Hi, we need an entry-level robot vacuum cleaner for flats with hard floors and short rugs, often with a cat or dog. Buyers will see it at about 130 euros, so parts and assembly should stay under 45 euros without the dock. Plan for 100,000 a year. It has to go under furniture with 90 mm of room and between chair legs 375 mm apart, with everything that sticks out counted, and weigh under 2.5 kg. I want 3,000 Pa of suction at full power on no more than 30 W, two hours on the economy setting, at least 0.25 m/s, and room for 100 g of dust. It should work in tidy rows, clean to within 15 mm of a room's corner, cross 5 mm door strips and never drive down a stair. When it meets furniture, 5 N should be enough to make it notice.

It uses the 14.4 V lithium supply of our other products and charges on our existing dock. The dock gives 19 V at 0.6 A through two contacts 81 mm apart, 45 mm behind the point where the robot's nose stops, and sends a 38 kHz infrared beacon. Owners must be able to change the battery and worn cleaning parts without opening the body. With the dust container out, no finger may reach the fan. It has to pass IEC 60335-2-2. A sister model with a clip-on mop tank will share the underside later, so leave a place for that at the rear.

We have a moulding hall with its own toolroom, a machine shop, presses, a board line and manual assembly. Within a day's drive there are firms for die casting, extrusion, turning, cold heading, sintering, springs, rubber and foam, and we buy motors and battery packs from the usual makers.

# The design

**What the floor asks of it**

Full of dust the robot weighs 2.32 kg, or 22.8 N. For rugs I allow a quarter of that as drag, 5.7 N. At a 5 mm door strip a 65 mm wheel meets the edge 32 degrees ahead of its foot. If the two wheels carried everything, each would need 11.4 N × 32.5 mm × sin 32° = 0.20 N m for a moment.

**Decisions**

1. **A round body, 300 mm across, with two side brushes.** A square front reaches corners but cannot turn out of them. A round body alone leaves 150 × (√2 − 1) = 62 mm of each corner. A brush of 80.5 mm radius, 88 mm out and 85.5 mm ahead of the centre, cuts that to 9 mm. One brush would save a drive but leave every corner on the other side.

2. **Rows by gyroscope.** A laser turret about 20 mm tall would bring the 78 mm body to 98 mm, over the limit, and costs more.

3. **A plain suction mouth.** A driven roller lifts more from rugs, but adds a motor and gearbox and winds up pet hair. The price decides against it. The mouth is 74 × 16 mm and narrows to a 7 mm throat of about 500 mm². A TPE lip behind it skims 1 mm above the floor.

4. **Bin in the middle, blower behind, battery ahead.** The wheel carriers leave 158 mm between their walls. A 124 mm bin beside a 58 mm blower needs 182 mm, so the blower goes behind. The battery has 48 mm between mouth and caster well. Four cells in a flat row need at least 65 mm; two by two they need 37 mm. The 195 g pack, 61 mm ahead of the axle, balances the 127 g blower, 90 mm behind it.

5. **Wheel drives on swinging arms.** A motor on the axle's line would reach inward to x = 53 mm, but the bin's opening extends to 64 mm. So the motor lies ahead of the wheel, and a narrow gear case outside the tyre carries the drive back 49.4 mm. The arm swings about the motor's own axis, so the motor turns in place and its lead hardly moves.
   - Three spur stages give 5 × 3.5 × 3.33 = 58.3:1. 4,800 rpm becomes 82 rpm, or 0.28 m/s.
   - 3 mN m × 58.3 × 0.8 = 0.14 N m, or 4.3 N per tyre. Both give 8.6 N against 5.7 N. The door strip's 0.20 N m needs a short overload; the stall torque is about 0.6 N m.
   - At rated torque the last mesh carries 0.14 / 0.014 = 10 N. On teeth 4.5 mm wide, module 0.7, form factor 0.3, that is 11 MPa. At stall it is about 45 MPa, where moist nylon begins to yield. The teeth must be tested in a stall; if they suffer, the motors' 0.7 A limit must come down.
   - The steel axle runs in sintered bronze bushes. An 8 N spring, 33 mm above the pivot, presses the tyre down with 8 × 33 / 49 = 5.4 N. A lifted robot's wheels drop 15 mm and trip switches that stop all drives.

6. **Side-brush drives.** A small upright motor drives three stages, 42.8:1, to 150 rpm. 1.1 mN m × 42.8 × 0.8 is 0.038 N m; I count on 0.035 N m, or 0.4 N at the tips. One idler gear serves both middle places in both boxes. That saves a mould, but the two idlers run nylon on nylon. The wheel train alternates acetal and nylon.

7. **Caster.** One trailing barrel roller carries the nose. It unclips by hand for cleaning.

8. **Bumper, stairs and dock.** The bumper floats 3.5 mm on two keys. Two sprung levers uncover optical switches after about 1.25 mm. Three infrared sensors look down, one at the nose and one on each side, ahead of and outside the wheel. With the roller trailing, the nose sensor sees an edge 39 mm before the roller reaches it, which leaves 0.14 s at full speed. Just after reversing, the roller still points forward, which leaves 22 mm and 0.08 s. Three more infrared boards look for walls and the beacon. Charging pads 17 mm wide allow the robot to dock a little off line.

9. **Dust path.** Air enters the bin high, through a rubber flap, and leaves through a mesh and a pleated filter. The bin's front and rear walls lean 1.5 degrees, so it parts from the duct gaskets as it lifts. They are squeezed only 0.4 mm, to let one hand lift it. Four bars across the blower's eye leave 4.8 mm slots and about 530 mm², no less than the throat.

10. **Supply and leads.** A 2,000 mAh pack holds 28.8 Wh. With wheels and brushes all stalled the robot draws 4.2 A, under a 5 A fuse and 8.5 A plugs. The controller is to read the supply's current and voltage, and slow the fan whenever the total would pass 30 W; that sensing isn't in the model yet. The main board lies over the battery with keyed sockets round its edge. No lead goes to the top shell, so the shell lifts off freely.

11. **Mop tank.** The rear underside is sunk 3 mm and has two catches.

**How each family is made**

- *Chassis, top shell, battery hatch:* moulded in flame-retardant ABS, because they surround the pack and the main board. Floor and roof are 3 mm.
- *Bumper, covers, ducts, carriers, wheel gear cases, bin:* moulded ABS; the bin is clear. The ducts, bumper, lid and bin, with its cover and handle, need slides. At this volume moulds beat machining or printing.
- *Gears, levers, caster, wheel hubs and brush boxes:* moulded acetal or nylon, for sliding and wear.
- *Windows and button:* moulded polycarbonate. *Filter frame:* polypropylene.
- *Tyres:* TPE moulded over the hubs. *Brushes:* TPU moulded round nylon tufts.
- *Axles and caster stem:* cold headed, with far less scrap than turning. *Bushes:* sintered and sized.
- *Charging pads:* brass from a progressive die. *Springs:* coiled stainless wire. *Foam, felt, flap and mesh:* die-cut.
- *Bought:* motors, blower, pack, switches, magnets, filter, pins and screws. All four brushed motors take the same moulded pinion.

**Order of assembly and service**

1. Build the wheel arms, brush boxes, caster and bin as units.
2. Fit pads, windows, sensors, caster, levers and wheel covers to the chassis.
3. Lay in the arms, screw the carriers over them and hook on the springs.
4. Add brush drives, infrared boards, inlet duct, blower, fan duct, main board and power switch.
5. Lower the top shell and drive ten screws from below. Then fit the bumper and its two arcs.
6. Fit the mouth strip, battery, hatch, brushes and bin. Lay in lid and button, and glue on the top panel, which traps both.

The owner reaches the battery through two screws and pulls the brushes off. A wheel drive comes out only after the bumper and top shell are off.

**Check against the brief**

- Height 90 mm: met, 78 mm.
- Chair legs 375 mm apart: met, 337 mm over the brushes.
- Mass 2.5 kg: met by estimate, 2.22 kg empty.
- 3,000 Pa: the blower's rating at full speed, so not reached on rugs while the fan is slowed to hold 30 W; at the mouth, to be tested, because the lightly squeezed bin seals may leak.
- 30 W: missed with all drives at full rating until the controller's limit is built in. The fan takes 22 W at full speed. The four drive motors at full rating take 9 W, so without the limit rugs could exceed it: 22 + 9 = 31 W, before the electronics. The controller will then leave the fan at most 30 − 9 = 21 W, less what the electronics take; that costs suction on rugs, and how much has to be measured. You have yet to say whether you accept it; otherwise the blower must reach 3,000 Pa on less power. Stalled wheels and brushes pass 30 W by themselves: 4.2 A less the fan's 1.5 A is 2.7 A, or 39 W even at 14.4 V.
- Two hours: 28.8 Wh / 12 W = 2.4 h; the 12 W draw is to be tested.
- 0.25 m/s: met, 0.28 m/s at rated motor speed.
- 100 g of dust: to be tested. There is about 0.25 litre ahead of the filter, but only 0.14 litre below the inlet. Grit fits; fluff fills it sooner.
- Tidy rows: to be tested; a gyroscope drifts.
- Short rugs and pet hair: pick-up to be tested; if it is poor, the mouth needs a driven roller after all.
- Corner within 15 mm: met, 9 mm, with nose and side against the walls. With over 8 mm of gap at the side it is missed, so wall following must keep closer; to be tested.
- 5 mm strips: to be tested. The small roller needs a push of 1.46 times its load, so rated drive suffices only below 5.9 N on the nose. The wheel springs are sized for about 8.1 N on each tyre, which leaves 22.8 − 16.2 = 6.6 N there. That takes 9.6 N, so a short overload and a grip of 0.6; failing either, the roller must grow. The brush hubs, 2.1 mm above the floor, also come down on the strip once the roller has passed it, and must slide off it.
- Stairs: to be tested, at worst against the 0.08 s. Nothing looks rearward, so the robot may only back over floor that it has just crossed.
- 5 N bumper: estimated at 3 to 4 N, to be tested, above all for blows from the side.
- 14.4 V supply: voltage met by four cells; your other products' pack and plug have still to be compared.
- Dock: contacts met, 81 mm apart and 150 − 105 = 45 mm behind the nose; docking to be tested.
- Battery and cleaning parts changed without opening the body: met; the lip behind the mouth takes five screws.
- Fingers: met by the 4.8 mm slots; the thinnest child's test finger is 5.6 mm. Nothing senses a missing bin, so the bars are the only guard.
- IEC 60335-2-2: to be tested.
- Mop tank: place provided.
- 45 euros: not costed, which must be done before moulds are ordered. The plain mouth, gyroscope, brushed motors, plastic gears and shared pinion and idler serve it.
- Other trade-offs: the glued top panel makes lid and button hard to replace, and there is no emergency stop beyond the power switch.

design.py (build123d, millimetres) builds the pieces and their assembly, and ends with product, the parts list, where each made piece names the folder of its shop programs. Its other words: bodies: what moves as one, the first standing still; joins: how the copies of a body hold; joints: a tree, each at 0 in the pose drawn; stops: copies that meet at the end of a range; couples: gears, screws, belts and cables; followers: pushed along until they touch; rolls: how it runs on the floor; springs: their two ends; cables: drawn only; order: each copy with the way it comes from, and how far; show: about six seconds of the product at work; along: threaded on before the wire is fixed; limbs: a latch, tab or flap that bends as part of its piece; yearly: how many are made in a year; spec: the ratings, loads, sizes and flows of such a product; drives: what moves each axis; tools: tool points with their payload. Part 1 of 4:

FILE: design.py
"""Round robot vacuum cleaner with two side brushes. z up, floor at z = 0, nose toward -y; right is +x."""
from functools import cache
from math import acos, asin, atan2, cos, degrees, hypot, pi, prod, radians, sin, sqrt, tan

from build123d import *


# ---- Moulding
WALL, SHELL, SIDE, THIN = 3.0, 2.5, 2.0, 1.6  # floor and roof, outer walls, inner walls, ribs and gear cases
DRAFT, BOSS_DRAFT, SHUT_OFF = 1.0, 0.6, 3.0  # the last: edges of windows and notches, where the mould's halves shut on each other
WALL_ROOT, SIDE_ROOT, THIN_ROOT, SMALL_ROOT = 1.25, 1.0, 0.8, 0.6  # radii of inside corners, half of the wall that stands there
SINK = 0.03  # a cove runs that far into the wall and the floor that it joins
GAP = 0.25  # round covers
BIG_PILOT, BIG_CLEAR, BIG_BOSS = 2.3, 3.2, 6.4  # for 2.9 tapping screws
SMALL_PILOT, SMALL_CLEAR, SMALL_BOSS = 1.7, 2.5, 5.0  # for 2.2 tapping screws
PRESS, SMALL_PRESS, LIGHT_PRESS, LEAD_IN = 0.08, 0.03, 0.02, 0.4  # steel in acetal or nylon, bushes in ABS and the small pinions, knurled steel in ABS
FOAM, SQUEEZED, FILTER_GAP, SEAL_GAP = 3.0, 2.1, 2.2, 2.6  # gaskets: free, clamped, behind the filter, and where the bin slides past them without lifting the robot
PCB = 1.6

# ---- Body
R_BODY, R_CORE, R_STEP, R_FLAT, R_FAR = 149.5, 141, 134, 124.5, 170  # rim, wall behind the bumper, ledge's step, flat base, beyond all
BASE, LEDGE, SEAM, TOP = 10, 17.5, 30, 78  # heights
FLOOR, DECK = BASE + WALL, LEDGE + WALL
CONE, RAMP, RAMP_Y, RAMP_R = 22, 5, 18, 111  # slopes of the rim and the nose
NOTCH_Y, NOTCH_ANGLE = -1.5, 32  # where the bumper's recess ends
RECESS, RECESS_Y, PANEL_Y = 3, 60.5, 134  # seat of the sister model's mop tank
TOWERS = [(60, -105), (71.5, -4), (140, 13), (116, 78.5), (45.5, 113)]
WELL_D, TOWER_D, TOWER_WEB, TOWER_SEAT, TOWER_TOP = 8, 11.4, 7.4, 55.5, 60
WELL_WALL, CHAMBER_X, FAN_LEAD_Y, FAN_LEAD_Z, ALLEY_X, COMB_Y = 26, 45.5, 72.5, 51, 78.1, 54
FLOOR_RIBS = [(65, 145, COMB_Y, COMB_Y), (45.5, 128, 78.5, 78.5), (45.5, 112, 99.5, 99.5), (70, 70, 54, 135), (95, 95, 54, 118), (130, 130, 20, 75),
              (123.5, 147, 32, 32)]
VENT_X, VENT_PITCH, VENT_W = 6.8, 5.25, 2.4
VENTS = [(120.5, 129.5), (118.5, 129.5), (117, 129.5), (116.5, 129.5), (116.5, 129), (116.5, 127.5), (116.5, 125.5)]
PLUG_AT, PLUG_D, PLUG_HEAD, PLUG_HOLE = (73, 45), 12.2, 1.2, 8
PAD_AT, PAD_W, PAD_L, PAD_T, PAD_Z = (40.5, -105.3), 17, 18, 0.4, 11
PAD_R, PAD_LEG, PAD_TAB_W, PAD_TAB_L = 0.4, 1.8, 5, 2.5
HATCH_X, HATCH_Y0, HATCH_Y1, HATCH_SCREWS = 44.2, -78.5, -32.7, [(-39.2, -68.6), (-39.2, -42.6)]
TONGUES, TONGUE_W, TONGUE_Z = (-72, -39.5), 5, 11.5
BAY_X0, BAY_X1, BAY_Y0, BAY_Y1, BAY_TOP = -34.7, 41.5, -75.3, -35.9, 52.1
PACK_L, PACK_W, PACK_AT = 68, 37, (0.2, -55.6)  # four 18650 cells
BAY_ROOF, STEP_Z, STEP_W, JACK_AT = BAY_TOP + SHELL, 35, 19, (38.5, -54)  # the pack's socket sits in a low step of the bay's roof, where fingers reach its plug
JACK, JACK_H, PACK_PLUG, PACK_PLUG_Z, PACK_PLUG_H = (5, 11.4), 10, (3.9, 9.8), 25.5, 14  # a Micro-Fit 3.0 housing of three poles and its plug
MOUTH_X, MOUTH_Y0, THROAT_Y, MOUTH_Y1, THROAT_TOP, MOUTH_RIB_X = 37, -31.3, -22, -15, 24, 13.5
STRIP_SCREWS, STRIP_Z, BLADE_T = [(0, -8.5), (29.4, -8.5), (-29.4, -8.5), (49, -23.3), (-49, -23.3)], 6.4, 0.8
LIP_Z, WING_Z = 1, 3.2  # the blade skims the floor behind the mouth, and its wings let the bristles pass under
SENSOR_R, SENSOR_ANGLE, SENSOR_L, SENSOR_W, SENSOR_Z, SENSOR_TOP, SENSOR_SCREW = 133.5, 76.2, 26, 8, 13.5, 27, 18
DIVIDER, PANE_T = 3.4, 1.2  # the black bar across each window, and the window's wall
LAMP_X, PRISM, PRISM_L = 4.5, 28, 4.5  # prisms turn the lamp's beam and the receiver's view to one spot of the floor
WELL_MOUTH = PANE_T + PRISM_L * tan(radians(PRISM)) + 0.2

# ---- Bumper
R_BUMPER, BUMPER_Z, R_LIP, TRAVEL, BUMPER_GAP = 149, 17, 137, 3.5, 7.9
ARC_T, ARC_SCREW_R, ARC_SCREW_ANGLES, ARC_BOSS_TOP = 2.4, 146, (11.6, 51.2, 85.2), SEAM
ARC_NOTCH_X, ARC_NOTCH_Y, ARC_NOTCH_R, ARC_EAR = 17.7, -56.5, 2, 5.6  # the notches round the drop windows, and the ear of the last screw
KEY_R, KEY_ANGLE, KEY_T, KEY_L, KEY_H = 140.7, 58, 2.4, 7, 6  # a key on each arc lies in a closed window of the chassis
SIDE_TRAVEL, KEY_RAMP = 1.6, 30  # struck from the side, the keys slide along ramps that turn the bumper onto its levers
VISOR_X, VISOR_Z0, VISOR_Z1 = 105, 42, 56
RUB_T, RUB_Z0, RUB_Z1, RUB_ANGLE = 1, 19, 27, 164
LEVER_AT, LEVER_Z, LEVER_H, LEVER_W, LEVER_L, NOSE_R, TAIL_L, LEVER_PIVOT = (36, -128), 33.5, 5, 3.5, 25, 2.5, 16, 4.6
RETURN_X, RETURN_SEAT, RETURN_D, RETURN_WIRE, RETURN_COILS, RETURN_FREE = 55, -114, 4.5, 0.4, 9, 16.5
SLOT_SWITCH_AT, SLOT_SWITCH_Z, VANE_OVER = (41, -104.5), 27, 0.8  # the vane reaches that far past the beam
SLOT_PEG, SLOT_PEG_D = 4, 1.5  # the switch's locating peg, that far ahead of its screw
EYE_R, EYE_BEARINGS, EYE_Z, EYE_X, EYE_MOUTH, EYE_FOOT, EYE_PEG = 131, (0, 38, -38), 42.5, 7.5, -9, 1.5, 2.1  # the infrared boards
EYE_MOUNTS = [((0, 6), (-4.5, 6)), ((0, 0), (0, -4.5)), ((0, 0), (0, -4.5))]  # screw and peg under each board
EYE_LAMP_Y, EYE_RECEIVER_Y = 2.5, -1

# ---- Caster
CASTER_Y, CASTER_WELL, CASTER_ROOF, CASTER_R, CASTER_TOP, CASTER_BOTTOM = -103, 23.8, 34, 22, 32, 7
TRAIL, ROLLER_R, ROLLER_END_R, ROLLER_W, ROLLER_PIN, FORK = 8.7, 11.5, 9.5, 20.4, 3, 11.3
STEM_D, STEM_Z, COLLAR, SOCKET_D, SOCKET_TOP, FORK_ROOF = 4, 25, 1.5, 8.4, 44, 24
CLIP_D, CLIP_GROOVE, CLIP_Z = 3.2, 0.65, SOCKET_TOP + 0.3  # groove for a DIN 6799 clip
STEM_TIP = 0.6  # the chamfer that leads the stem into its socket
SLOT_X, FINGER_T, FINGER_L, SLIT = 14.3, 1.2, 5.4, 1.1  # a spring finger in each of the axle's slots
WATCH_Y, WATCH_Z = -93, 42  # the roller's motion sensor
WATCH_REST = (-SENSOR_L / 2 - 0.5, WATCH_Y)  # a post under the free end of its board

# ---- Side brushes; along the gearbox u runs from the peg to the motor
BRUSH_AT, BRUSH_R, BRUSH_HUB_R, BRUSH_ROOT_R, TUFT_W, TUFT_T, DROOP, TUFT_Z = (88, -85.5), 80.5, 11.2, 18.2, 5.4, 1.0, 15, 5.9
DOME_R, DOME_Z, DOME_X, BULGE_R = 31, 8, 111, 16.5
BOX_R, BOX_Z, BOX_RIM, BOX_LID = 13, 16, 28.3, 2
FINE, PINION_TEETH, SMALL_WHEEL, SMALL_PINION, PEG_TEETH = 0.5, 10, 36, 11, 40
BRUSH_U2 = FINE * (PEG_TEETH + SMALL_PINION) / 2
BRUSH_U1 = BRUSH_U2 + FINE * (SMALL_WHEEL + SMALL_PINION) / 2
BRUSH_MOTOR_U = BRUSH_U1 + FINE * (SMALL_WHEEL + PINION_TEETH) / 2
BRUSH_GEAR_Z2, BRUSH_GEAR_Z1, BRUSH_PIN_Z, PEG_D, PEG_SQUARE, PEG_Z = 18, 20.9, 15.3, 6, 4, 4.8
BOX_EARS = [(17, BOX_R + 3.5), (17, -BOX_R - 3.5), (BRUSH_MOTOR_U + BOX_R + 3.5, 0)]

# ---- Wheel modules; along the arm u runs from the motor to the axle, v up, w outward from the case's inner face
WHEEL_R, WHEEL_W, WHEEL_W0, RIM_R, TREADS, TREAD_DEPTH, TREAD_GAP, TREAD_MIDDLE = 32.5, 17.5, -18.3, 27.5, 40, 1.0, 1.1, 1.8
STAGES = [(FINE, PINION_TEETH, 50), (0.6, 12, 42), (0.7, 12, 40)]  # module, pinion, wheel
SHIFT, BACKLASH, PIN_D, GEAR_BORE = 0.35, 0.1, 2, 2.15
U1, U2, ARM_L = (sum(m * (a + b) / 2 for m, a, b in STAGES[:k]) for k in (1, 2, 3))
CASE_X, PIVOT_Y, PIVOT_Z, DROP = 102.3, -44, 31, 18
ARM_TILT = degrees(asin((WHEEL_R - PIVOT_Z) / ARM_L))
AXLE_Y = PIVOT_Y + ARM_L * cos(radians(ARM_TILT))
ARM_R0, ARM_R1, CASE_FLOOR, CASE_RIM, CASE_PIPS = 15.5, 17, 1.7, 13.9, 18
GEAR_W1, GEAR_W2, GEAR_W3, PIN_W = 2.1, 5.1, 8.8, 1  # where the gears and their pins begin
SLEEVE_D, SLEEVE_W, STUB_D, STUB_COLLAR = 28, -24.3, 8, 11  # the arm's journals
CASE_SCREWS = [(-10.5, 0), (23, 13.4), (ARM_L, -18.6)]
HORN_U, HORN_V, HORN_R, HORN_T, HORN_HOLE = -4, 33, 3.2, 4, 2.2
AXLE_D, AXLE_SEAT, HUB_SEAT, AXLE_COLLAR, GEAR_HUB = 4, 4.4, 3.5, 6, 9  # the knurled hub seat passes freely through the bush
AXLE_W0, HUB_W, COLLAR_W, SEAT_W0, SEAT_W1, AXLE_W1 = -17, -9.2, 4.2, 5.4, 12.6, 16.5
BUSH_D, BUSH_L, BUSH_W = 7, 3, -8.8
MOTOR_D, MOTOR_L, SHORT_MOTOR_L, MOTOR_HOLES, MOTOR_TAP, MOTOR_BOSS, TERMINAL_U = 24.4, 30.8, 19, 8.5, 4.1, 6.4, 9  # 370 and 310 cans
SHAFT_L, PINION_BORE, PINION_L = 6.2, 4.1, 5  # the pinion's blind bore stops on the shaft's end
OPEN_X0, OPEN_X1, OPEN_X2, OPEN_Y1, OPEN_Y2 = 81, 104.5, 122.3, 24, 41  # the stepped wheel opening
COVER_X, COVER_Y0, COVER_Y1, COVER_WHEEL_Y, COVER_ARM_Y, WING_Y = 57, -62.5, -19.5, -29.5, -40, -49.5
COVER_SCREWS = [(63, -26, 15), (71.5, -58.8, 15), (122, -56, 22)]  # x, y, height of the seat
COVER_LUG_ROOTS, COVER_GATE_Y, CURB = [(54, -17), (71.5, -68), (127, -58.3)], (COVER_Y0 + COVER_Y1) / 2, 2.4
CARRIER_X0, CARRIER_X1, CARRIER_ROOF = 79, 122.8, 50
CARRIER_EARS = [(74.5, 18), (113, 31.5), (95, -67)]
SPRING_X, ANCHOR_Y, ANCHOR_TOP, ANCHOR_D = CASE_X + CASE_RIM - HORN_T / 2, 23, 67.7, 4.6
SPRING_D, SPRING_WIRE, SPRING_COILS, SPRING_FREE = 7, 0.9, 51, 57  # free length inside the hooks; 5.4 N at the tyre, two thirds of its load
SWITCH_T, PLUNGER_T, PLUNGER_TRAVEL = 5.3, 1.2, 1.5  # the drop switch trips at about half of this travel
HORN_STOP_Y, HORN_PRESS_Y = (PIVOT_Y + (HORN_U + HORN_R) / cos(radians(DROP - ARM_TILT)) + (CARRIER_ROOF + SIDE + h - PIVOT_Z) * tan(radians(DROP - ARM_TILT))
                             for h in (0, (SWITCH_T + PLUNGER_T) / 2))
DROP_SWITCH_AT = (SPRING_X, HORN_PRESS_Y + 4.5)

# ---- Air path
DUCT_EAR, DUCT_Z, INLET_Z0, INLET_Z1 = (44.5, -16), 36, 44, 57
BIN_X, BIN_Y0, BIN_Y1, BIN_R, BIN_RIM, BIN_WALL, BIN_DRAFT, BIN_FLANGE = 62, -3, 60, 8, 66.2, 2.2, 1.5, 1.4  # 0.33 litres
BIN_Y, BIN_COVER_Z, COVER_LIP, HANDLE_X, HANDLE_Z = (BIN_Y0 + BIN_Y1) / 2, 67.7, 7, 30, 72.5
KNUCKLE_X, KNUCKLE_R, KNUCKLE_W, LUG_W, LUG_Z, HEEL = 66.5, 2.6, 27.4, 5, 60, 6.5  # the cover's hinge, on the bin's right end
COVER_PIN_Y = KNUCKLE_W / 2 + 0.3 + LUG_W - 16
COVER_OPEN = 90 + degrees(atan2(KNUCKLE_X - BIN_X - BIN_FLANGE, BIN_COVER_Z - BIN_RIM + SIDE))
LATCH_ROOT, LATCH_T, LATCH_W, LATCH_SLOT, LATCH_Z, LATCH_HOLD, LATCH_OPEN = BIN_X + BIN_FLANGE + 0.1, 1.7, 18.6, 8.6, 48, 0.8, 5  # its latch, on the left end
LATCH_X = LATCH_ROOT + (BIN_COVER_Z - LATCH_Z) * tan(radians(SHUT_OFF))  # the legs lean outward to the catch
TAB_X, TAB_Z = 70.5, 39
HANDLE_EYE, HANDLE_BORE = 2.5, 2.7  # the bail hangs loosely on its pins
HANDLE_UP = 45 + degrees(asin((HANDLE_Z - BIN_COVER_Z - SIDE) / hypot(HANDLE_EYE, HANDLE_EYE)))
OUTLET_X, OUTLET_Z0, OUTLET_Z1, SEAL_W = 28, 43.1, 58.3, 3
SCREEN_X, SCREEN_H, SCREEN_D, SCREEN_Z = 42, 49.8, 13, 41
EAR_W, EAR_H, EAR_T, GUIDE_TOP = 5, 12, 4, 63  # the ears at the top of the screen frame drop into notches of its guides
FAN_Y, FAN_R, FAN_Z0, FAN_Z1, FAN_EYE, FAN_FOOT, MOUNT_D, FAN_EAR = 95, 29, 16, 39, 30, 34, 44, (36, 95)
HOOD_Z, NOZZLE_Y, NOZZLE_W = FAN_Z1 + SQUEEZED, 20, 18
GRILLE_BARS, GRILLE_PITCH = 4, 6.4  # bars across the fan's eye keep fingers from the impeller while the bin is out
CHAMBER_T, CHAMBER_DRAFT = 2.4, 0.5
FLAP_ROOT, FLAP_OPEN = 6, 70

# ---- Top
EDGE_R, ROOF = 6, 75.2
PANEL_PEG_D, PANEL_PEG_X, PANEL_PEG_Y, PANEL_SLOT = 3, 100, -45, 1  # the middle peg places the top panel; the outer two lie in slots and only turn it
LID_X, LID_R, LID_T, HINGE_Y, HINGE_Z, LID_GAP = 90, 133, 2.5, -20, 74.1, 0.6
MAGNET_Y, MAGNET_Z, SCOOP_W, SCOOP_Y, SCOOP_Z = 121, 72.4, 30, 127, 65
ROCKER_AT, ROCKER_Z = (63, 89), ROOF - WALL - 2.1  # the power switch stands in a cradle of the chassis, under the roof
ROLL = TOP - HINGE_Z
LID_OPEN = degrees(atan2(ROLL, -ROLL - LID_GAP) - asin(ROLL / hypot(ROLL, ROLL + LID_GAP)))
ROOF_RIBS = [(60, 60, -105, -26), (0, 60, -105, -105), (60, 135, -72, -72), (66, 140, 44, 44), (84, 84, 44, 125), (84, 125, 78.5, 78.5)]
GUSSETS = (107, 116, 134, 143, 152, 161, 170)  # bearings of the ribs on the rear wall
BUTTON_Y, BUTTON_D, TACT_H, TACT_TRAVEL, TACT_PRELOAD = -80, 18, 5, 1.3, 0.3  # the switch holds the button up against the top panel
BUTTON_TRAVEL, BUTTON_FLANGE, BUTTON_RIM, BUTTON_SEAT, BUTTON_SKIRT = TACT_TRAVEL - TACT_PRELOAD, 1.3, 1.1, 72.6, 69
BOARD_X, BOARD_Y0, BOARD_Y1, BOARD_Z, BOARD_SCREWS = 54, -99, -27, 58, [(22, -42), (-22, -42), (16, -70), (-16, -70)]


# ---------------------------------------------------------------- Sketches and features
UP, DOWN, AHEAD, ASTERN = [0, 0, 1], [0, 0, -1], [0, -1, 0], [0, 1, 0]


def slope(angle):
    return tan(radians(angle))


def polar(r, bearing):
    """A point at a bearing from the nose, toward +x."""
    return r * sin(radians(bearing)), -r * cos(radians(bearing))


def both(spots):
    """The spots and their mirror images on the left."""
    return [(side * x, *rest) for x, *rest in spots for side in (1, -1)]


def outline(corners):
    """A polygon; a corner's third number rounds it."""
    face = Face(Wire.make_polygon([corner[:2] for corner in corners]))
    for x, y, radius in (corner for corner in corners if len(corner) == 3 and corner[2] > 0):
        face = face.fillet_2d(radius, [face.vertices().sort_by_distance((x, y, 0))[0]])
    return face if face.normal_at().Z > 0 else -face


def mirrored(half):
    """Corners of a polygon that is symmetric about x = 0, from its right half."""
    return half + [(-x, *rest) for x, *rest in reversed(half)]


def rect(x0, x1, y0, y1, radius=0):
    return outline([(x0, y0, radius), (x1, y0, radius), (x1, y1, radius), (x0, y1, radius)])


def pane(width, length, at=(0, 0), radius=0):
    return rect(at[0] - width / 2, at[0] + width / 2, at[1] - length / 2, at[1] + length / 2, radius)


def disc(d, at=(0, 0)):
    return Face(Wire.make_circle(d / 2, Plane(origin=(at[0], at[1], 0))))


def link(a, ra, b, rb):
    """Two circles and their outer tangents."""
    a, b = Vector(a), Vector(b)
    way, lean = (b - a).normalized(), degrees(acos((ra - rb) / (b - a).length))
    left, right = way.rotate(Axis.Z, lean), way.rotate(Axis.Z, -lean)
    return Face(Wire([Edge.make_three_point_arc(a + left * ra, a - way * ra, a + right * ra), Edge.make_line(a + right * ra, b + right * rb),
                      Edge.make_three_point_arc(b + right * rb, b + way * rb, b + left * rb), Edge.make_line(b + left * rb, a + left * ra)]))


def gear(module, teeth, pinion):
    """Involute teeth of 20 degrees. A pinion is shifted out and has a tooth on +x, a wheel is shifted in and has a gap there."""
    shift, alpha, pitch = SHIFT if pinion else -SHIFT, radians(20), module * teeth / 2
    base, root, tip = pitch * cos(alpha), pitch + module * (shift - 1.25), pitch + module * (shift + (0.85 if pinion else 1))
    involute = lambda angle: tan(angle) - angle
    half = lambda r: (pi / 2 + 2 * shift * tan(alpha) - BACKLASH / 2 / module) / teeth + involute(alpha) - involute(acos(min(base / r, 1)))
    radii, edges = (root, (root + tip) / 2, tip), []
    for k in range(teeth):
        spot = lambda r, side, step=0: Vector(r, 0).rotate(Axis.Z, degrees(side * half(r)) + (k + step + (0 if pinion else 0.5)) * 360 / teeth)
        edges += [Edge.make_three_point_arc(*(spot(r, -1) for r in radii)), Edge.make_line(spot(tip, -1), spot(tip, 1)),
                  Edge.make_three_point_arc(*(spot(r, 1) for r in reversed(radii))), Edge.make_line(spot(root, 1), spot(root, -1, 1))]
    return Face(Wire(edges))


def prism(sketch, z0, z1, taper=DRAFT):
    """The sketch, true at z0, drawn to z1 and narrowing by the taper on its way."""
    solids = []
    for face in (f for s in (sketch if isinstance(sketch, list) else [sketch]) for f in s.faces()):
        solid = Solid.extrude(Pos(Z=z0) * face, (0, 0, z1 - z0))
        sides = [f for f in solid.faces() if abs(f.normal_at().Z) < 0.5]
        solids.append(solid.draft(sides, Plane(origin=(0, 0, z0), z_dir=(0, 0, z1 - z0)), taper) if taper else solid)
    return solids[0] if len(solids) == 1 else Compound(solids)


def turned(profile, at=(0, 0)):
    """A profile of (radius, z) corners, revolved about an upright axis."""
    return Pos(*at) * Solid.revolve(Plane.XZ * outline(profile), 360, Axis.Z)


def across(profile, x0, x1, taper=0):
    """A profile of (y, z), drawn along x."""
    return Plane.YZ * prism(profile, x0, x1, taper)


def lengthwise(profile, y0, y1, taper=0):
    """A profile of (x, z), drawn along y."""
    return Plane.XZ * prism(profile, -y0, -y1, taper)


def rods(spots, d, z0, z1, taper=0):
    """Round posts or holes, d across at z0."""
    return [turned([(0, z0), (d / 2, z0), (d / 2 - abs(z1 - z0) * slope(taper), z1), (0, z1)], spot[:2]) for spot in spots]


def bosses(spots, d, top, root):
    """Posts that are d across at their free end and thicken toward the root."""
    return rods(spots, d, top, root, -BOSS_DRAFT)


def pilots(spots, d, mouth, end):
    """Cored holes for tapping screws, about d across along the thread, with a lead-in at the mouth."""
    r, inward = d / 2 + 0.05, LEAD_IN if end > mouth else -LEAD_IN
    return [turned([(0, mouth), (r + LEAD_IN * 0.6, mouth), (r, mouth + inward), (r - abs(end - mouth) * slope(BOSS_DRAFT), end), (0, end)], spot[:2]) for spot in spots]


def bores(spots, d, mouth, end, taper=0, lead=LEAD_IN):
    """Holes that are d across at their far end, with a lead-in at the mouth."""
    r, inward = d / 2 + abs(end - mouth) * slope(taper), lead if end > mouth else -lead
    return [turned([(0, mouth), (r + lead, mouth), (r, mouth + inward), (d / 2, end), (0, end)], spot[:2]) for spot in spots]


def pin_seats(spots, mouths, floor):
    """Blind holes for the gears' pins, close at the floor and wider toward each one's mouth."""
    return [hole for spot, mouth in zip(spots, mouths) for hole in bores([spot], PIN_D + 0.02, mouth, floor, BOSS_DRAFT)]


def sharp_edges(shape, inside=True):
    """The edges where two faces meet in an inside corner, or in an outside one, of 135 degrees or less."""
    first, found = {}, []
    for face in shape.faces():
        for edge in face.edges():
            if edge in first:
                turn = face.normal_at(edge @ 0.5).cross(first[edge].normal_at(edge @ 0.5)).dot(edge % 0.5)
                found += [edge] if (-turn if inside else turn) > sin(radians(45)) else []
            first[edge] = face
    return ShapeList(found)


def at_level(edges, z):
    """Those of the edges that lie level at that height."""
    return ShapeList(edge for edge in edges if all(abs((edge @ k).Z - z) < 0.01 for k in (0, 0.5, 1)))


def rounded(solid, radius, *open_faces):
    """A solid that is to hollow a piece, with all its corners rounded but those on the faces that lie farthest along the given ways."""
    mouths = [edge for way in open_faces for edge in solid.faces().sort_by(Axis((0, 0, 0), way))[-1].edges()]
    return solid.fillet(radius, [edge for edge in sharp_edges(solid, inside=False) if edge not in mouths])


def coves(walls, room, z0, z1, radius=THIN_ROOT, taper=BOSS_DRAFT, within=None):
    """The round inside corners that a ball leaves as it rolls along the walls, and on the floor of the room that they stand in.
    The walls are sketches, true at z0 and drawn to z1; `within` limits the coves to a part of the plan."""
    way = 1 if z1 > z0 else -1
    grown = lambda by: [face for wall in walls for face in offset(wall, by, mode=Mode.PRIVATE).faces()]
    cells = [prism(cell, z0, z1 + way, -taper) & Pos(Z=way * (radius - SINK)) * room for cell in (disc(2 * R_FAR - 10) - grown(radius - SINK)).faces()]
    band = Sketch() + grown(radius + 0.5)
    return prism(band & within if within else band, z0, z1, 0) - [solid.offset_3d([], radius) for cell in cells if cell for solid in cell.solids()]


def pad(sketch, z0, z1, taper=DRAFT):
    add(prism(sketch, z0, z1, taper).solids())


def pocket(sketch, z0, z1, taper=DRAFT):
    cut(prism(sketch, z0, z1, taper).solids())


def cut(solids):
    add(solids, mode=Mode.SUBTRACT)


def keep(solid):
    add(solid, mode=Mode.INTERSECT)


def pair(shape):
    """A feature of the right side and its twin on the left."""
    return [shape, shape.mirror(Plane.YZ)]


def other_hand(part, plane=Plane.YZ):
    with BuildPart() as twin:
        add(part)
        mirror(about=plane, mode=Mode.REPLACE)
    return twin.part


# ---------------------------------------------------------------- Skin
PAD_PLACES = [Pos(x, y, PAD_Z) * Rot(X=-RAMP) for x, y in both([PAD_AT])]  # they slope with the nose, so that a sill passes under them


def behind(inset=0):
    """All that lies behind the slanted ends of the bumper's recess."""
    y = lambda x: NOTCH_Y + (x - R_STEP) * slope(NOTCH_ANGLE) + inset / cos(radians(NOTCH_ANGLE))
    return outline(mirrored([(110, y(110)), (R_FAR + 5, y(R_FAR + 5)), (R_FAR + 5, R_FAR + 5)]))


def plan(inset=0):
    """The body at its seam: full size behind, set back under the bumper."""
    return disc(2 * (R_CORE - inset)) + (disc(2 * (R_BODY - inset)) & behind(inset))


def bowl(lift):
    return turned([(0, BASE + lift), (R_FLAT, BASE + lift), (R_FAR, BASE + lift + (R_FAR - R_FLAT) * slope(CONE)), (R_FAR, TOP), (0, TOP)])


def recess_outline(t):
    """Round the rear panel, from one side's screw well to the other's."""
    return outline(mirrored([(57 - t, PANEL_Y - t, 37 - t), (66 - t, RECESS_Y - t), (104.5 + t, RECESS_Y - t), (105.5 + t, 89 - t / 2, 2), (128 + t, 108 - t / 2), (128 + t, 160)]))


def dome(t):
    """Over the right side brush."""
    return turned([(0, DOME_Z + t), (17, DOME_Z + t, 60), (DOME_R - t / 2, BASE - 0.3 + t), (DOME_R + 2.8 - t, LEDGE - 0.5 + t), (0, LEDGE - 0.5 + t)], BRUSH_AT)


@cache
def underside(t, top):
    """The lower body as one solid, its skin moved inward by t."""
    with BuildPart() as skin:
        pad(plan(min(t, SIDE) - (top - SEAM) * slope(DRAFT)), top, 0)
        keep(bowl(t))
        ramp = turned([(RAMP_R, 0), (R_FAR, 0), (R_FAR, BASE + t + (R_FAR - RAMP_R) * slope(RAMP)), (RAMP_R - 5, BASE + t - 5 * slope(RAMP))], (0, RAMP_Y))
        cut(ramp & prism(rect(-BRUSH_AT[0], BRUSH_AT[0], -R_FAR, -66), 1, SEAM, 0))
        cut(prism(recess_outline(t), BASE + t, SEAM, 2) - bowl(t + RECESS))
        add(pair((dome(t) & prism(rect(0, DOME_X - t, -R_FAR, 0), BASE + t, 0, 5) + prism(rect(0, DOME_X - t, -R_FAR, 0), BASE + t, SEAM, -5)).solid()))
        add([place * prism(pane(PAD_W + 6.4 - 1.6 * t, PAD_L + 6.4 - 1.6 * t, radius=4 - t), t, t + 3, -2 * RAMP) for place in PAD_PLACES])
        ledge = disc(2 * R_FAR) - behind(t) - disc(2 * (R_STEP - t)) - [disc(2 * (BULGE_R - t), at) for at in both([BRUSH_AT])]
        pocket(ledge, LEDGE + t, 5, -SHUT_OFF)
    return skin.part


def scoop_outline(t):
    """A fingertip goes under the lid's edge here."""
    return rect(-SCOOP_W / 2 - t, SCOOP_W / 2 + t, SCOOP_Y - t, R_FAR, 4 + t)


@cache
def crown(t, bottom):
    """The upper body as one solid, its skin moved inward by t."""
    side, rim = min(t, SHELL), R_BODY - min(t, SHELL)
    with BuildPart() as skin:
        add(turned([(0, bottom), (rim + (SEAM - bottom) * slope(DRAFT), bottom), (rim - (TOP - t - SEAM) * slope(DRAFT), TOP - t, EDGE_R - side), (0, TOP - t)]))
        cut(rounded(prism(scoop_outline(t), TOP, SCOOP_Z - t, 3), SIDE_ROOT + t, UP))
        if t == WALL:
            fillet([edge for edge in sharp_edges(skin, inside=False) if edge.center().Z > SEAM], WALL_ROOT)
        front = (disc(2 * R_FAR) - behind(side) - disc(2 * (R_CORE - side))).face()
        front = front.fillet_2d(WALL_ROOT + side, front.vertices().sort_by_distance((0, 0, 0))[:2])
        pocket(front, SEAM, TOP + 1, -DRAFT)
        pocket(front, SEAM, SEAM - 5, DRAFT)
        pocket(disc(2 * R_FAR) - (behind(side + 0.8) - disc(2 * (LID_R + 0.3 + t))), ROOF - t, TOP + 1, -2)
        pocket(rect(-LID_X - 0.3 - t, LID_X + 0.3 + t, HINGE_Y - ROLL - LID_GAP - t, HINGE_Y + ROLL + 0.4 + t), TOP, HINGE_Z - ROLL - 0.4 - t)
        pocket(rect(-7 - t, 7 + t, MAGNET_Y - 7 - t, LID_R + t, 3 + t), TOP, MAGNET_Z - t, 3)
    return skin.part


def bin_outline(grow):
    return rect(-BIN_X - grow, BIN_X + grow, BIN_Y0 - grow, BIN_Y1 + grow, BIN_R + grow)


def well_outline(grow):
    """The opening that takes the bin."""
    return bin_outline(2.2 + grow)


def chamber_wall(thick):
    """Round the blower and the vents, so that the exhaust leaves by them."""
    ring = lambda grow: outline(mirrored([(CHAMBER_X + grow, BIN_Y1), (CHAMBER_X + grow, PANEL_Y - 1 + grow, 19 + grow)]))
    return (ring(thick / 2) - ring(-thick / 2)) & rect(-R_FAR, R_FAR, BIN_Y1 + 3, R_FAR)


def ribs(lines, thick=THIN):
    """Each line is x0, x1, y0, y1; it stands on the right and on the left."""
    return [rect(*sorted((side * (x0 - thick / 2), side * (x1 + thick / 2))), y0 - thick / 2, y1 + thick / 2, SMALL_ROOT) for x0, x1, y0, y1 in lines for side in (1, -1)]


# ---------------------------------------------------------------- Chassis
SENSOR_PLACES = [Location((*polar(SENSOR_R, bearing), 0), (0, 0, turn)) for bearing, turn in ((0, 0), (SENSOR_ANGLE, SENSOR_ANGLE), (-SENSOR_ANGLE, 180 - SENSOR_ANGLE))]
SENSOR_SCREWS = [tuple((place * Pos(SENSOR_SCREW, 0)).position)[:2] for place in SENSOR_PLACES]
BOX_SCREWS = both([(BRUSH_AT[0] - u, BRUSH_AT[1] + v) for u, v in BOX_EARS])
EYE_PLACES = [Location((*polar(EYE_R, bearing), 0), (0, 0, bearing)) for bearing in EYE_BEARINGS]
EYE_SCREWS, EYE_PEGS = ([tuple((place * Pos(*mount[k])).position)[:2] for place, mount in zip(EYE_PLACES, EYE_MOUNTS)] for k in (0, 1))
EYE_HOLES = [(d, [mount[k] for mount in EYE_MOUNTS[:2]]) for k, d in enumerate((BIG_CLEAR, EYE_PEG + 0.1))]
SLOT_PEGS = both([(SLOT_SWITCH_AT[0], SLOT_SWITCH_AT[1] - SLOT_PEG)])
ARC_SCREWS = both([polar(ARC_SCREW_R, bearing) for bearing in ARC_SCREW_ANGLES])
ARC_END = polar(ARC_SCREW_R, ARC_SCREW_ANGLES[-1])
KEY_ENDS = [Vector(polar(KEY_R, KEY_ANGLE)) + Vector(side * (KEY_L - KEY_T) / 2, 0).rotate(Axis.Z, KEY_ANGLE) for side in (-1, 1)]
INSIDE_TOP = ROCKER_Z + 1


def key_window(grow):
    """The room of the right key. At rest it lies in the V at the front."""
    (front, rear), aside = KEY_ENDS, Vector(SIDE_TRAVEL, SIDE_TRAVEL * slope(KEY_RAMP))
    corners = [front, front + aside, rear + aside, rear + Vector(0, TRAVEL + 0.3), front + Vector(-aside.X, aside.Y)]
    return Face(outline([tuple(corner)[:2] for corner in corners]).outer_wire().offset_2d(KEY_T / 2 + 0.05 + grow))


def hatch_outline(grow):
    return rect(-HATCH_X - grow, HATCH_X + grow, HATCH_Y0 - grow, HATCH_Y1 + grow, 2.5 + grow)


def bay_outline(grow):
    return rect(BAY_X0 - grow, BAY_X1 + grow, BAY_Y0 - grow, BAY_Y1 + grow, 2 + grow)


def cover_outline(grow):
    """The wheel cover, with the wing that reaches over the bumper's arc."""
    return disc(2 * (R_CORE - SIDE - 0.7 + grow)) & outline([
        (COVER_X - grow, COVER_Y1 + grow, 8 + grow), (COVER_X - grow, COVER_Y0 - grow, 8 + grow), (R_BODY, COVER_Y0 - grow), (R_BODY, WING_Y + grow),
        (120 + grow, WING_Y + grow), (121 + grow, COVER_ARM_Y), (CASE_X - 1, COVER_ARM_Y), (CASE_X - 1, COVER_WHEEL_Y), (OPEN_X0, COVER_WHEEL_Y), (OPEN_X0, COVER_Y1 + grow)])


def wheel_opening(grow, front):
    """`front` holds the corners of its front edge, from left to right."""
    return outline([*front, (OPEN_X2 + grow, OPEN_Y1 + grow, 3 + grow), (OPEN_X1 + grow, OPEN_Y1 + grow, 1.5), (OPEN_X1 + grow, OPEN_Y2 + grow, 3 + grow), (OPEN_X0 - grow, OPEN_Y2 + grow, 3 + grow)])


def curb_outline():
    """Round the wheel opening, behind the cover; the carrier stands on it."""
    near, far = COVER_Y1 + 1.5, COVER_ARM_Y + 1.5
    return wheel_opening(CURB, [(OPEN_X0 - CURB, near, 1.2), (OPEN_X1, near, 1.2), (OPEN_X1, far, 1.2), (OPEN_X2 + CURB, far, 1.2)])


@cache
def wheel_well():
    """The right wheel's opening, and the room for its cover under the lugs of the cover's screws."""
    opening = cover_outline(GAP) + wheel_opening(0, [(OPEN_X0, COVER_ARM_Y), (OPEN_X2, COVER_ARM_Y)])
    low, high = COVER_SCREWS[0][2], COVER_SCREWS[2][2]
    return (prism(opening, BASE - 3, high, BOSS_DRAFT) - prism(rect(0, OPEN_X0 - 3, -R_FAR, 0), low, SEAM, 0)).solid()


def sensor_seat(place):
    return place * prism(pane(SENSOR_L + 5.6, SENSOR_W + 3.6, radius=2), DECK, BASE, -SHUT_OFF)


@cache
def wheel_well_blocks():
    """What the right wheel's opening is cut from, above the floor: the curb and the lugs. The mould's halves shut along their flanks."""
    lugs = [prism(link((x, y), SMALL_BOSS / 2 - 0.1, root, SMALL_BOSS / 2 - 0.1), seat + SHELL, BASE, -SHUT_OFF) for (x, y, seat), root in zip(COVER_SCREWS, COVER_LUG_ROOTS)]
    return [prism(curb_outline(), BASE, DECK, SHUT_OFF), *lugs]


def funnel(t):
    """The mouth: its front wall leans back to a narrow throat."""
    side = outline([(MOUTH_Y0 - 1.7 - 1.3 * t, BASE - 2), (THROAT_Y - t, BASE + 11 + t / 3), (THROAT_Y - t + 0.1, THROAT_TOP + (t == 0)), (R_FAR, THROAT_TOP + (t == 0)), (R_FAR, BASE - 2)])
    ends = outline(mirrored([(MOUTH_X + t, MOUTH_Y0 - 0.01 - 1.3 * t, 4), (MOUTH_X + t, MOUTH_Y1 + t, 0.5 + t)]))
    return (across(side, -MOUTH_X - 5, MOUTH_X + 5) & prism(ends, BASE - 1, SEAM, BOSS_DRAFT)).solid()


@cache
def chassis_wells():
    """All that is hollowed out of the chassis from below, but for the wheel openings."""
    step = prism(rect(PACK_AT[0] + PACK_L / 2 + 0.3, BAY_X1 + 2, JACK_AT[1] - STEP_W / 2, JACK_AT[1] + STEP_W / 2, SIDE), BAY_TOP, STEP_Z, BOSS_DRAFT)
    bay = (prism(bay_outline(0), FLOOR - 1, BAY_TOP) - step).solid()
    bay = bay.fillet(SIDE_ROOT, [edge for edge in sharp_edges(bay, inside=False) if edge.center().Z > STEP_Z + 1])
    return [funnel(0), prism(hatch_outline(GAP), BASE - 1, FLOOR, 0), bay, *pair(prism(key_window(0), LEDGE - 0.5, SEAM - SIDE, BOSS_DRAFT)),
            rounded(*rods([(0, CASTER_Y)], 2 * CASTER_WELL, BASE - 1, CASTER_ROOF, DRAFT), SIDE_ROOT, DOWN), *rods(both(TOWERS), WELL_D, BASE - 1, TOWER_SEAT, BOSS_DRAFT),
            *rods(both([polar(R_CORE + 3, ARC_SCREW_ANGLES[0])]), 16, LEDGE - 1, SEAM, SHUT_OFF), *rods(both([(ARC_END[0] - 1, ARC_END[1] + 0.8)]), 17.8, LEDGE - 1, LEDGE + 1.2, DRAFT),
            *(place * prism(pane(SENSOR_L + 0.5, SENSOR_W + 0.5, radius=1.2), BASE, DECK, BOSS_DRAFT) for place in SENSOR_PLACES)]


@cache
def chassis_slots():
    """Openings that are cut down into the chassis from above: for the hatch's tongues, the wheel covers' gate marks, the blower's lead and the battery's socket."""
    return [*(prism(rect(HATCH_X - 0.2, HATCH_X + 3.5, y - TONGUE_W / 2 - GAP, y + TONGUE_W / 2 + GAP), TONGUE_Z, DECK, -DRAFT) for y in TONGUES),
            *pair(prism(pane(2, 6, (COVER_X, COVER_GATE_Y)), BASE + 1.1, FLOOR + 1, -SHUT_OFF)),
            prism(pane(6, 2, (CHAMBER_X, FAN_LEAD_Y)), FAN_LEAD_Z - 2.5, TOWER_TOP + 1, -2),
            prism(rect(JACK_AT[0] - JACK[0] / 2 - 0.1, BAY_X1 + 5, JACK_AT[1] - STEP_W / 2 + SIDE, JACK_AT[1] + STEP_W / 2 - SIDE, SIDE_ROOT), STEP_Z + SIDE, BOARD_Z, -BOSS_DRAFT),
            prism(pane(JACK[0] + 0.1, JACK[1] + 0.1, JACK_AT), STEP_Z, STEP_Z + SIDE, 0)]


def tower_webs():
    """From the outer towers to the rim."""
    return [link(at, TOWER_WEB / 2, Vector(at) * 1.06, TOWER_WEB / 2) for at in both(TOWERS[2:4])]


def cradle_outlines(z):
    """The outside and the inside of the power switch's cradle at that height."""
    lean = (ROCKER_Z - z) * slope(CHAMBER_DRAFT)
    return pane(16.6 + 2 * lean, 22.9 + 2 * lean, ROCKER_AT, 2 + lean), pane(13.5 - 2 * lean, 19.8 - 2 * lean, ROCKER_AT, SIDE_ROOT - lean)


def caster_socket():
    """The stem's bearing. It stands on the well's roof with a round foot, and ends just under the clip."""
    roof = CASTER_ROOF + SHELL
    foot = SOCKET_D / 2 + (SOCKET_TOP - roof) * slope(BOSS_DRAFT)
    return turned([(0, CASTER_ROOF + 1), (foot + SIDE_ROOT, CASTER_ROOF + 1), (foot + SIDE_ROOT, roof), (foot, roof, THIN_ROOT), (SOCKET_D / 2, SOCKET_TOP), (0, SOCKET_TOP)], (0, CASTER_Y))


def floor_walls():
    """The ribs and the bin's well."""
    return ribs(FLOOR_RIBS, 1.8) + [well_outline(1.6) - well_outline(-0.6)]


def rim_wall(r, z):
    """The inside of the chassis's rim at that height, and all beyond it."""
    return disc(2 * R_FAR) - disc(2 * (r - SIDE - (SEAM - z) * slope(DRAFT)))


def feet(spots, d, top, root=BASE):
    """Where bosses begin."""
    return [disc(d + 2 * (top - root) * slope(BOSS_DRAFT), at) for at in spots]


def above(z):
    return prism(disc(2 * R_FAR), z, TOP, 0)


def rear_coves():
    """Along the ribs, walls and towers, on the floor and on its raised part over the recess, and round the wheels' curbs."""
    outside, socket = cradle_outlines(BASE)
    walls = floor_walls() + [chamber_wall(CHAMBER_T), outside - socket, *(disc(TOWER_D, at) for at in both(TOWERS[1:])), *tower_webs(), rim_wall(R_BODY, LEDGE + 0.5)]
    return [coves(walls, bowl(WALL), BASE, WELL_WALL),
            coves(walls, bowl(WALL + RECESS), BASE, WELL_WALL, within=recess_outline(WALL - 1)),
            coves(pair(curb_outline()), bowl(WALL), BASE, DECK, taper=SHUT_OFF, within=rect(-R_FAR, R_FAR, COVER_Y1 + 4, R_FAR))]


def front_coves():
    """Round the mouth and the bosses, the battery's bay, the caster's well and the front towers, and along the ledge and the brushes' domes."""
    far, domes = R_FAR + RAMP_Y, [disc(2 * DOME_R, at) for at in both([BRUSH_AT])]
    posts = [rect(-MOUTH_X - SIDE, MOUTH_X + SIDE, THROAT_Y - SIDE, MOUTH_Y1 + SIDE, 0.5 + SIDE), *feet(both(CARRIER_EARS[:2]), BIG_BOSS, DECK),
             *feet(STRIP_SCREWS[3:], SMALL_BOSS, DECK), *feet(both([DUCT_EAR]), BIG_BOSS, DUCT_Z), *feet(both([FAN_EAR]), BIG_BOSS, HOOD_Z - 3),
             *feet(BOX_SCREWS[4:], BIG_BOSS - 0.4, BOX_RIM - BOX_LID)]
    wells = [disc(2 * (CASTER_WELL + SIDE), (0, CASTER_Y)), *(disc(TOWER_D, at) for at in both(TOWERS[:1]))]
    nose = turned([(0, FLOOR), (RAMP_R, FLOOR, 10), (far, FLOOR + (far - RAMP_R) * slope(RAMP)), (far, TOP), (0, TOP)], (0, RAMP_Y))
    lean = WALL + (DECK - BASE) * slope(SHUT_OFF)
    sunk = (disc(2 * (R_STEP - lean)) + disc(2 * (BULGE_R - lean), BRUSH_AT)).face()
    step = disc(2 * R_FAR) - sunk.fillet_2d(SIDE_ROOT, sunk.vertices().sort_by_distance((*BRUSH_AT, 0))[:2])
    ears = feet(BOX_SCREWS[:4:2], BIG_BOSS - 0.4, BOX_RIM - BOX_LID) + feet(CARRIER_EARS[2:], BIG_BOSS, DECK)
    on_roof = [foot for at, d in (((SENSOR_SCREW, WATCH_Y), SMALL_BOSS), (WATCH_REST, 3)) for foot in feet([at], d, WATCH_Z, CASTER_ROOF + 1)]
    in_dome = coves([step, *ears], dome(WALL), BASE, BOX_Z - 1, taper=SHUT_OFF, within=disc(2 * DOME_R - 6, BRUSH_AT) & rect(0, DOME_X - WALL - 1.5, -R_FAR, 0))
    return [coves(posts, above(FLOOR), BASE, LEDGE), coves([bay_outline(SIDE)], above(FLOOR + SIDE), FLOOR - 1, LEDGE, taper=DRAFT),
            coves(wells, nose, BASE, DECK, taper=DRAFT, within=disc(2 * R_FAR) - domes), *pair(in_dome),
            coves(on_roof, above(CASTER_ROOF + SHELL), CASTER_ROOF + 1, WATCH_Z - 1),
            coves([rim_wall(R_CORE, LEDGE)], above(DECK), LEDGE, DECK + 2, taper=DRAFT, within=disc(2 * R_FAR) - behind(SIDE))]

@cache
def make_chassis():
    roof, seat_y = CASTER_ROOF + SHELL, RETURN_SEAT
    with BuildPart() as inside:  # what stands on the floor
        add(rods(both(TOWERS), TOWER_D, BASE - 1, TOWER_TOP, BOSS_DRAFT))
        pad(tower_webs(), BASE, SEAM - 0.5, BOSS_DRAFT)
        pad(hatch_outline(SIDE), BASE, FLOOR + SIDE)
        pad(bay_outline(SIDE), FLOOR - 1, BAY_ROOF)
        pad(rect(-8.5, 8.5, CASTER_Y + CASTER_WELL - 1, BAY_Y0 + 1), BASE, roof - 0.3)  # web from the caster's well to the bay
        pad([link((x, y), SMALL_BOSS / 2 + 0.1, (BAY_X0, y), SMALL_BOSS / 2 + 0.2) for x, y in HATCH_SCREWS], BASE, DECK)
        add([funnel(SIDE), *rods([(0, CASTER_Y)], 2 * (CASTER_WELL + SIDE), BASE - 1, roof, DRAFT)])
        add([twin for block in wheel_well_blocks() for twin in pair(block)] + [sensor_seat(place) for place in SENSOR_PLACES])
        add([boss for x, y, seat in both(COVER_SCREWS) for boss in bosses([(x, y)], SMALL_BOSS - 0.4, seat + 6, seat + 1)])
        add(bosses(both(CARRIER_EARS), BIG_BOSS, DECK, DOME_Z) + bosses(BOX_SCREWS, BIG_BOSS - 0.4, BOX_RIM - BOX_LID, DOME_Z)
            + bosses(both([DUCT_EAR]), BIG_BOSS, DUCT_Z, BASE) + bosses(both([FAN_EAR]), BIG_BOSS, HOOD_Z - 3, BASE)
            + bosses(EYE_SCREWS[1:], BIG_BOSS - 0.4, EYE_Z, BASE) + bosses(both([LEVER_AT]), 6.2, LEVER_Z - LEVER_H / 2 - 0.1, BASE)
            + bosses(both([SLOT_SWITCH_AT]), SMALL_BOSS, SLOT_SWITCH_Z, BASE) + bosses(STRIP_SCREWS, SMALL_BOSS, DECK, BASE)
            + bosses(SENSOR_SCREWS, SMALL_BOSS - 0.4, SENSOR_TOP, BASE))
        add(bosses(BOARD_SCREWS, SMALL_BOSS, BOARD_Z, BAY_TOP + 1) + bosses(EYE_SCREWS[:1], BIG_BOSS - 0.4, EYE_Z, CASTER_ROOF + 1)
            + [caster_socket()] + bosses([(SENSOR_SCREW, WATCH_Y)], SMALL_BOSS, WATCH_Z, CASTER_ROOF + 1)
            + bosses([WATCH_REST], 3, WATCH_Z, CASTER_ROOF + 1) + rods(both([LEVER_AT]), LEVER_PIVOT, LEVER_Z - LEVER_H, LEVER_Z + LEVER_H / 2 + 0.2))
        for screw_at, peg, root in zip(EYE_SCREWS, EYE_PEGS, (CASTER_ROOF + 1, BASE, BASE)):  # a peg beside each screw sets the board's aim
            pad(link(screw_at, 1.6, peg, 1.6), EYE_Z, root, -BOSS_DRAFT)
            add(turned([(0, EYE_Z), (EYE_PEG / 2, EYE_Z), (EYE_PEG / 2, EYE_Z + PCB + 1), (EYE_PEG / 2 - 0.3, EYE_Z + PCB + EYE_FOOT), (0, EYE_Z + PCB + EYE_FOOT)], peg))
        pad([link(at, 1.7, peg, 1.7) for at, peg in zip(both([SLOT_SWITCH_AT]), SLOT_PEGS)], SLOT_SWITCH_Z, BASE, -BOSS_DRAFT)
        add(pair(prism(key_window(1.3), LEDGE, SEAM, BOSS_DRAFT)))
        outside, socket = cradle_outlines(BASE)
        cradle = prism(outside - socket, BASE, ROCKER_Z, CHAMBER_DRAFT)
        add(cradle - prism(pane(8, 11, (ROCKER_AT[0] + 8, ROCKER_AT[1])), ROCKER_Z - 19, TOP, -DRAFT))
        add(prism(pane(7, 1.8, (ALLEY_X, COMB_Y)), BASE, 40, BOSS_DRAFT) - prism(pane(1.9, 4, (ALLEY_X, COMB_Y)), WELL_WALL + 1.5, 41, -BOSS_DRAFT))  # a comb for the leads
        nest = rect(RETURN_X - 4.3, RETURN_X + 4.3, seat_y - 2, seat_y + 2.2)
        add(pair((prism(nest, BASE, LEVER_Z + 3, BOSS_DRAFT) - prism(pane(RETURN_D + 0.3, 6, (RETURN_X, seat_y - 3)), LEVER_Z - RETURN_D / 2 - 0.1, LEVER_Z + 4, -BOSS_DRAFT)).solid()))
        pad(disc(MOUNT_D + 0.4 + 2 * THIN, (0, FAN_Y)) - disc(MOUNT_D + 0.4, (0, FAN_Y)), BASE, FLOOR + SIDE, 0)
        pad(floor_walls(), BASE, WELL_WALL, BOSS_DRAFT)
        add(prism(chamber_wall(CHAMBER_T), BASE, TOWER_TOP, CHAMBER_DRAFT) - prism(rect(-BIN_X, BIN_X, BIN_Y1, BIN_Y1 + 5.1), WELL_WALL, TOP, -CHAMBER_DRAFT))
        for cove in rear_coves() + front_coves():
            add(cove.solids())
        keep(underside(WALL / 2, INSIDE_TOP))
    with BuildPart() as chassis:
        add(underside(0, SEAM))
        add([place * prism(pane(SENSOR_L + 4, SENSOR_W + 3.4, radius=2.5), LEDGE + 0.5, SENSOR_Z, 2) for place in SENSOR_PLACES])
        for a, b in ((20, 28), (54.5, 62)):  # pads on which the bumper's arcs slide
            sector = outline([(0, 0), polar(R_FAR, a), polar(R_FAR, b)]) & disc(2 * R_CORE - 2) - disc(2 * R_STEP - 2)
            add(pair(prism(sector, LEDGE + 0.5, LEDGE - 0.25, 0)))
        lugs = [*pair(outline([(65.5, RECESS_Y - 0.5), (69.5, RECESS_Y - 0.5), (67.8, 74.5), (63.8, 74.5)]))]
        pad(lugs, BASE + RECESS + 0.5, BASE + 1.2, 0)  # catches for a mop tank
        pad(outline(mirrored([(16.5, PANEL_Y - 0.5), (15, PANEL_Y + 3.5, 1)])), LEDGE + 1.5, LEDGE - 2, 2)
        cut(underside(WALL, TOWER_TOP))
        add(inside.part)
        add(pair((prism(key_window(1.1), LEDGE, SEAM, -BOSS_DRAFT) - rods([(0, 0)], 2 * R_CORE - SIDE, BASE, TOP)).solid()))  # the wall bulges round the keys' windows
        cut(pair(wheel_well()) + chassis_wells())
        cut(chassis_slots())
        rib = outline([(MOUTH_Y0 + 0.8, BASE + 1.5), (THROAT_Y, BASE + 2.5), (THROAT_Y - 0.3, BASE + 12), (MOUTH_Y0 + 0.8, BASE + 3)])
        add([across(rib, x - 0.9, x + 0.9) for x in (MOUTH_RIB_X, -MOUTH_RIB_X)])
        add(rods([(0, CASTER_Y)], 8, CASTER_ROOF + 1, CASTER_TOP + COLLAR))
        pocket(rect(-9, 9, HATCH_Y0 - 3, HATCH_Y0), BASE - 1, FLOOR, 0)  # finger notch
        pocket(rect(-32.5, 32.5, 1, 31.5, 3), BASE - 1, BASE + 0.25, 0)  # seat of the rating label
        slots = [link((x, y0 + VENT_W / 2), VENT_W / 2, (x, y1 - VENT_W / 2), VENT_W / 2) for k, (y0, y1) in enumerate(VENTS) for x in (VENT_X + k * VENT_PITCH, -VENT_X - k * VENT_PITCH)]
        pocket(slots + [pane(PAD_W + 0.4, 1.3, (x, y + 0.1 + side * (PAD_L / 2 - 0.45))) for x, y in both([PAD_AT]) for side in (1, -1)], BASE - 1, LEDGE - 1.5, 0)
        cut(rods(both([PLUG_AT]), PLUG_D + 0.4, BASE - 1, BASE + PLUG_HEAD) + rods(both([PLUG_AT]), PLUG_HOLE, BASE, FLOOR + 1)
            + rods(both([BRUSH_AT]), 9.6, 0, BASE + 2))
        cut([place * prism(pane(SENSOR_L + 3.4, 5), DECK - 1.3, DECK + 1, 0) for place in SENSOR_PLACES] + [prism(pane(18, 6, (0, WATCH_Y), 1), CASTER_ROOF - 1, roof + 1, 0)])
        cut(rods(both(TOWERS), BIG_CLEAR, TOWER_SEAT - 1, TOWER_TOP) + rods(both(TOWERS), BIG_BOSS + 0.3, TOWER_SEAT + WALL, TOWER_TOP + 1)
            + bores([(0, CASTER_Y)], STEM_D + 0.3, CASTER_TOP + COLLAR, SOCKET_TOP, -BOSS_DRAFT, lead=0.5))
        cut(pilots(both(CARRIER_EARS), BIG_PILOT, DECK, FLOOR + 0.2) + pilots(BOX_SCREWS, BIG_PILOT, BOX_RIM - BOX_LID, FLOOR + 1) + pilots(both([DUCT_EAR]), BIG_PILOT, DUCT_Z, FLOOR + 1)
            + pilots(both([FAN_EAR]), BIG_PILOT, HOOD_Z - 3, FLOOR + 1) + pilots(EYE_SCREWS[1:], BIG_PILOT, EYE_Z, LEDGE) + pilots(EYE_SCREWS[:1], BIG_PILOT, EYE_Z, CASTER_ROOF + 1.1)
            + pilots(both([LEVER_AT]), SMALL_PILOT, LEVER_Z + LEVER_H / 2 + 0.2, LEDGE))
        cut(pilots(STRIP_SCREWS + HATCH_SCREWS, SMALL_PILOT, DECK, BASE - 1) + pilots(both([SLOT_SWITCH_AT]), SMALL_PILOT, SLOT_SWITCH_Z, LEDGE)
            + bores(SLOT_PEGS, SLOT_PEG_D + 0.05, SLOT_SWITCH_Z, SLOT_SWITCH_Z - 2.5, lead=0.3)
            + pilots(SENSOR_SCREWS, SMALL_PILOT, SENSOR_TOP, LEDGE + 1) + pilots(BOARD_SCREWS, SMALL_PILOT, BOARD_Z, BAY_TOP - 0.5) + pilots([(SENSOR_SCREW, WATCH_Y)], SMALL_PILOT, WATCH_Z, roof)
            + [hole for x, y, seat in both(COVER_SCREWS) for hole in pilots([(x, y)], SMALL_PILOT, seat + 6, seat - 0.5)])
    return chassis.part


@cache
def make_right_wheel_cover():
    with BuildPart() as fittings:
        for x, y, seat in COVER_SCREWS:
            add(bosses([(x, y)], 7.8, seat, DOME_Z))
        # The lower halves of the arm's bearings; the inner one is a tenon that locates the carrier's slot
        for x0, x1, half, top, d in ((CARRIER_X0 + 0.2, CARRIER_X0 + 2.2, SLEEVE_D / 2 + 0.5, DECK + 4, SLEEVE_D), (CASE_X + 16, CASE_X + 17.7, 3.8, PIVOT_Z - STUB_COLLAR / 3, STUB_COLLAR)):
            post = prism(rect(x0, x1, PIVOT_Y - half, PIVOT_Y + half), BASE, top, BOSS_DRAFT)
            add(post - across(disc(d + 0.3, (PIVOT_Y, PIVOT_Z)), x0 - 1, x1 + 1))
        keep(underside(WALL / 2, INSIDE_TOP))
    with BuildPart() as cover:
        pad(rect(COVER_X - 5, R_CORE, COVER_Y0 - 5, COVER_Y1 + 5), BASE - 3, SEAM - 2, 0)
        keep(underside(0, SEAM))
        cut(underside(WALL, TOWER_TOP))
        add(fittings.part)
        keep(prism(cover_outline(0), BASE - 3, SEAM, BOSS_DRAFT))
        for x, y, seat in COVER_SCREWS:
            cut(rods([(x, y)], 5.4, DOME_Z, seat - 1.3, BOSS_DRAFT) + rods([(x, y)], SMALL_CLEAR, BASE, seat))
    return cover.part


def make_left_wheel_cover():
    return other_hand(make_right_wheel_cover())


def make_battery_hatch():
    with BuildPart() as hatch:
        pad(hatch_outline(0) + (rect(-8.7, 8.7, HATCH_Y0 - 2.5, HATCH_Y0 + 1) - disc(2 * CASTER_WELL, (0, CASTER_Y))), BASE, FLOOR, 0)
        pad([rect(HATCH_X - 1, HATCH_X + 2.6, y - TONGUE_W / 2, y + TONGUE_W / 2) for y in TONGUES], TONGUE_Z, FLOOR, 0)
        cut(rods(HATCH_SCREWS, 6, BASE, BASE + 1.8) + rods(HATCH_SCREWS, SMALL_CLEAR, BASE, FLOOR))
    return hatch.part


def strip_outline(front):
    """The trough behind the mouth; its front edge lies that far behind the blade's."""
    return outline(mirrored([(33.5 + 0.4 * front, MOUTH_Y1 + front), (53, MOUTH_Y1 - 19.5 + 1.4 * front), (53, -17.5), (38, -2.5)]))


def make_mouth_strip():
    with BuildPart() as strip:
        pad(strip_outline(1.2), BASE - BLADE_T, STRIP_Z, 3)
        cut(rods(STRIP_SCREWS, 4.6, STRIP_Z, STRIP_Z + 1.7) + rods(STRIP_SCREWS, SMALL_CLEAR, STRIP_Z, BASE))
    return strip.part


def make_scraper_blade():
    with BuildPart() as blade:
        pad(strip_outline(0), BASE - BLADE_T, BASE, 0)
        pad(strip_outline(0) - strip_outline(1.1), BASE - BLADE_T, LIP_Z, BOSS_DRAFT)
        cut(pair(prism(rect(MOUTH_X, R_FAR, -R_FAR, 0), WING_Z, 0, -15)))
        cut(rods(STRIP_SCREWS, SMALL_CLEAR, STRIP_Z, BASE))
    return blade.part


def make_round_plug():
    with BuildPart() as plug:
        neck = PLUG_HOLE / 2 - 0.05
        add(turned([(0, 0), (PLUG_D / 2, 0, 0.5), (PLUG_D / 2, PLUG_HEAD), (neck, PLUG_HEAD), (neck, WALL), (neck + 0.45, WALL), (neck - 0.5, WALL + 2),
                    (neck - 1.3, WALL + 2), (neck - 1.4, PLUG_HEAD), (0, PLUG_HEAD)]))
    return plug.part
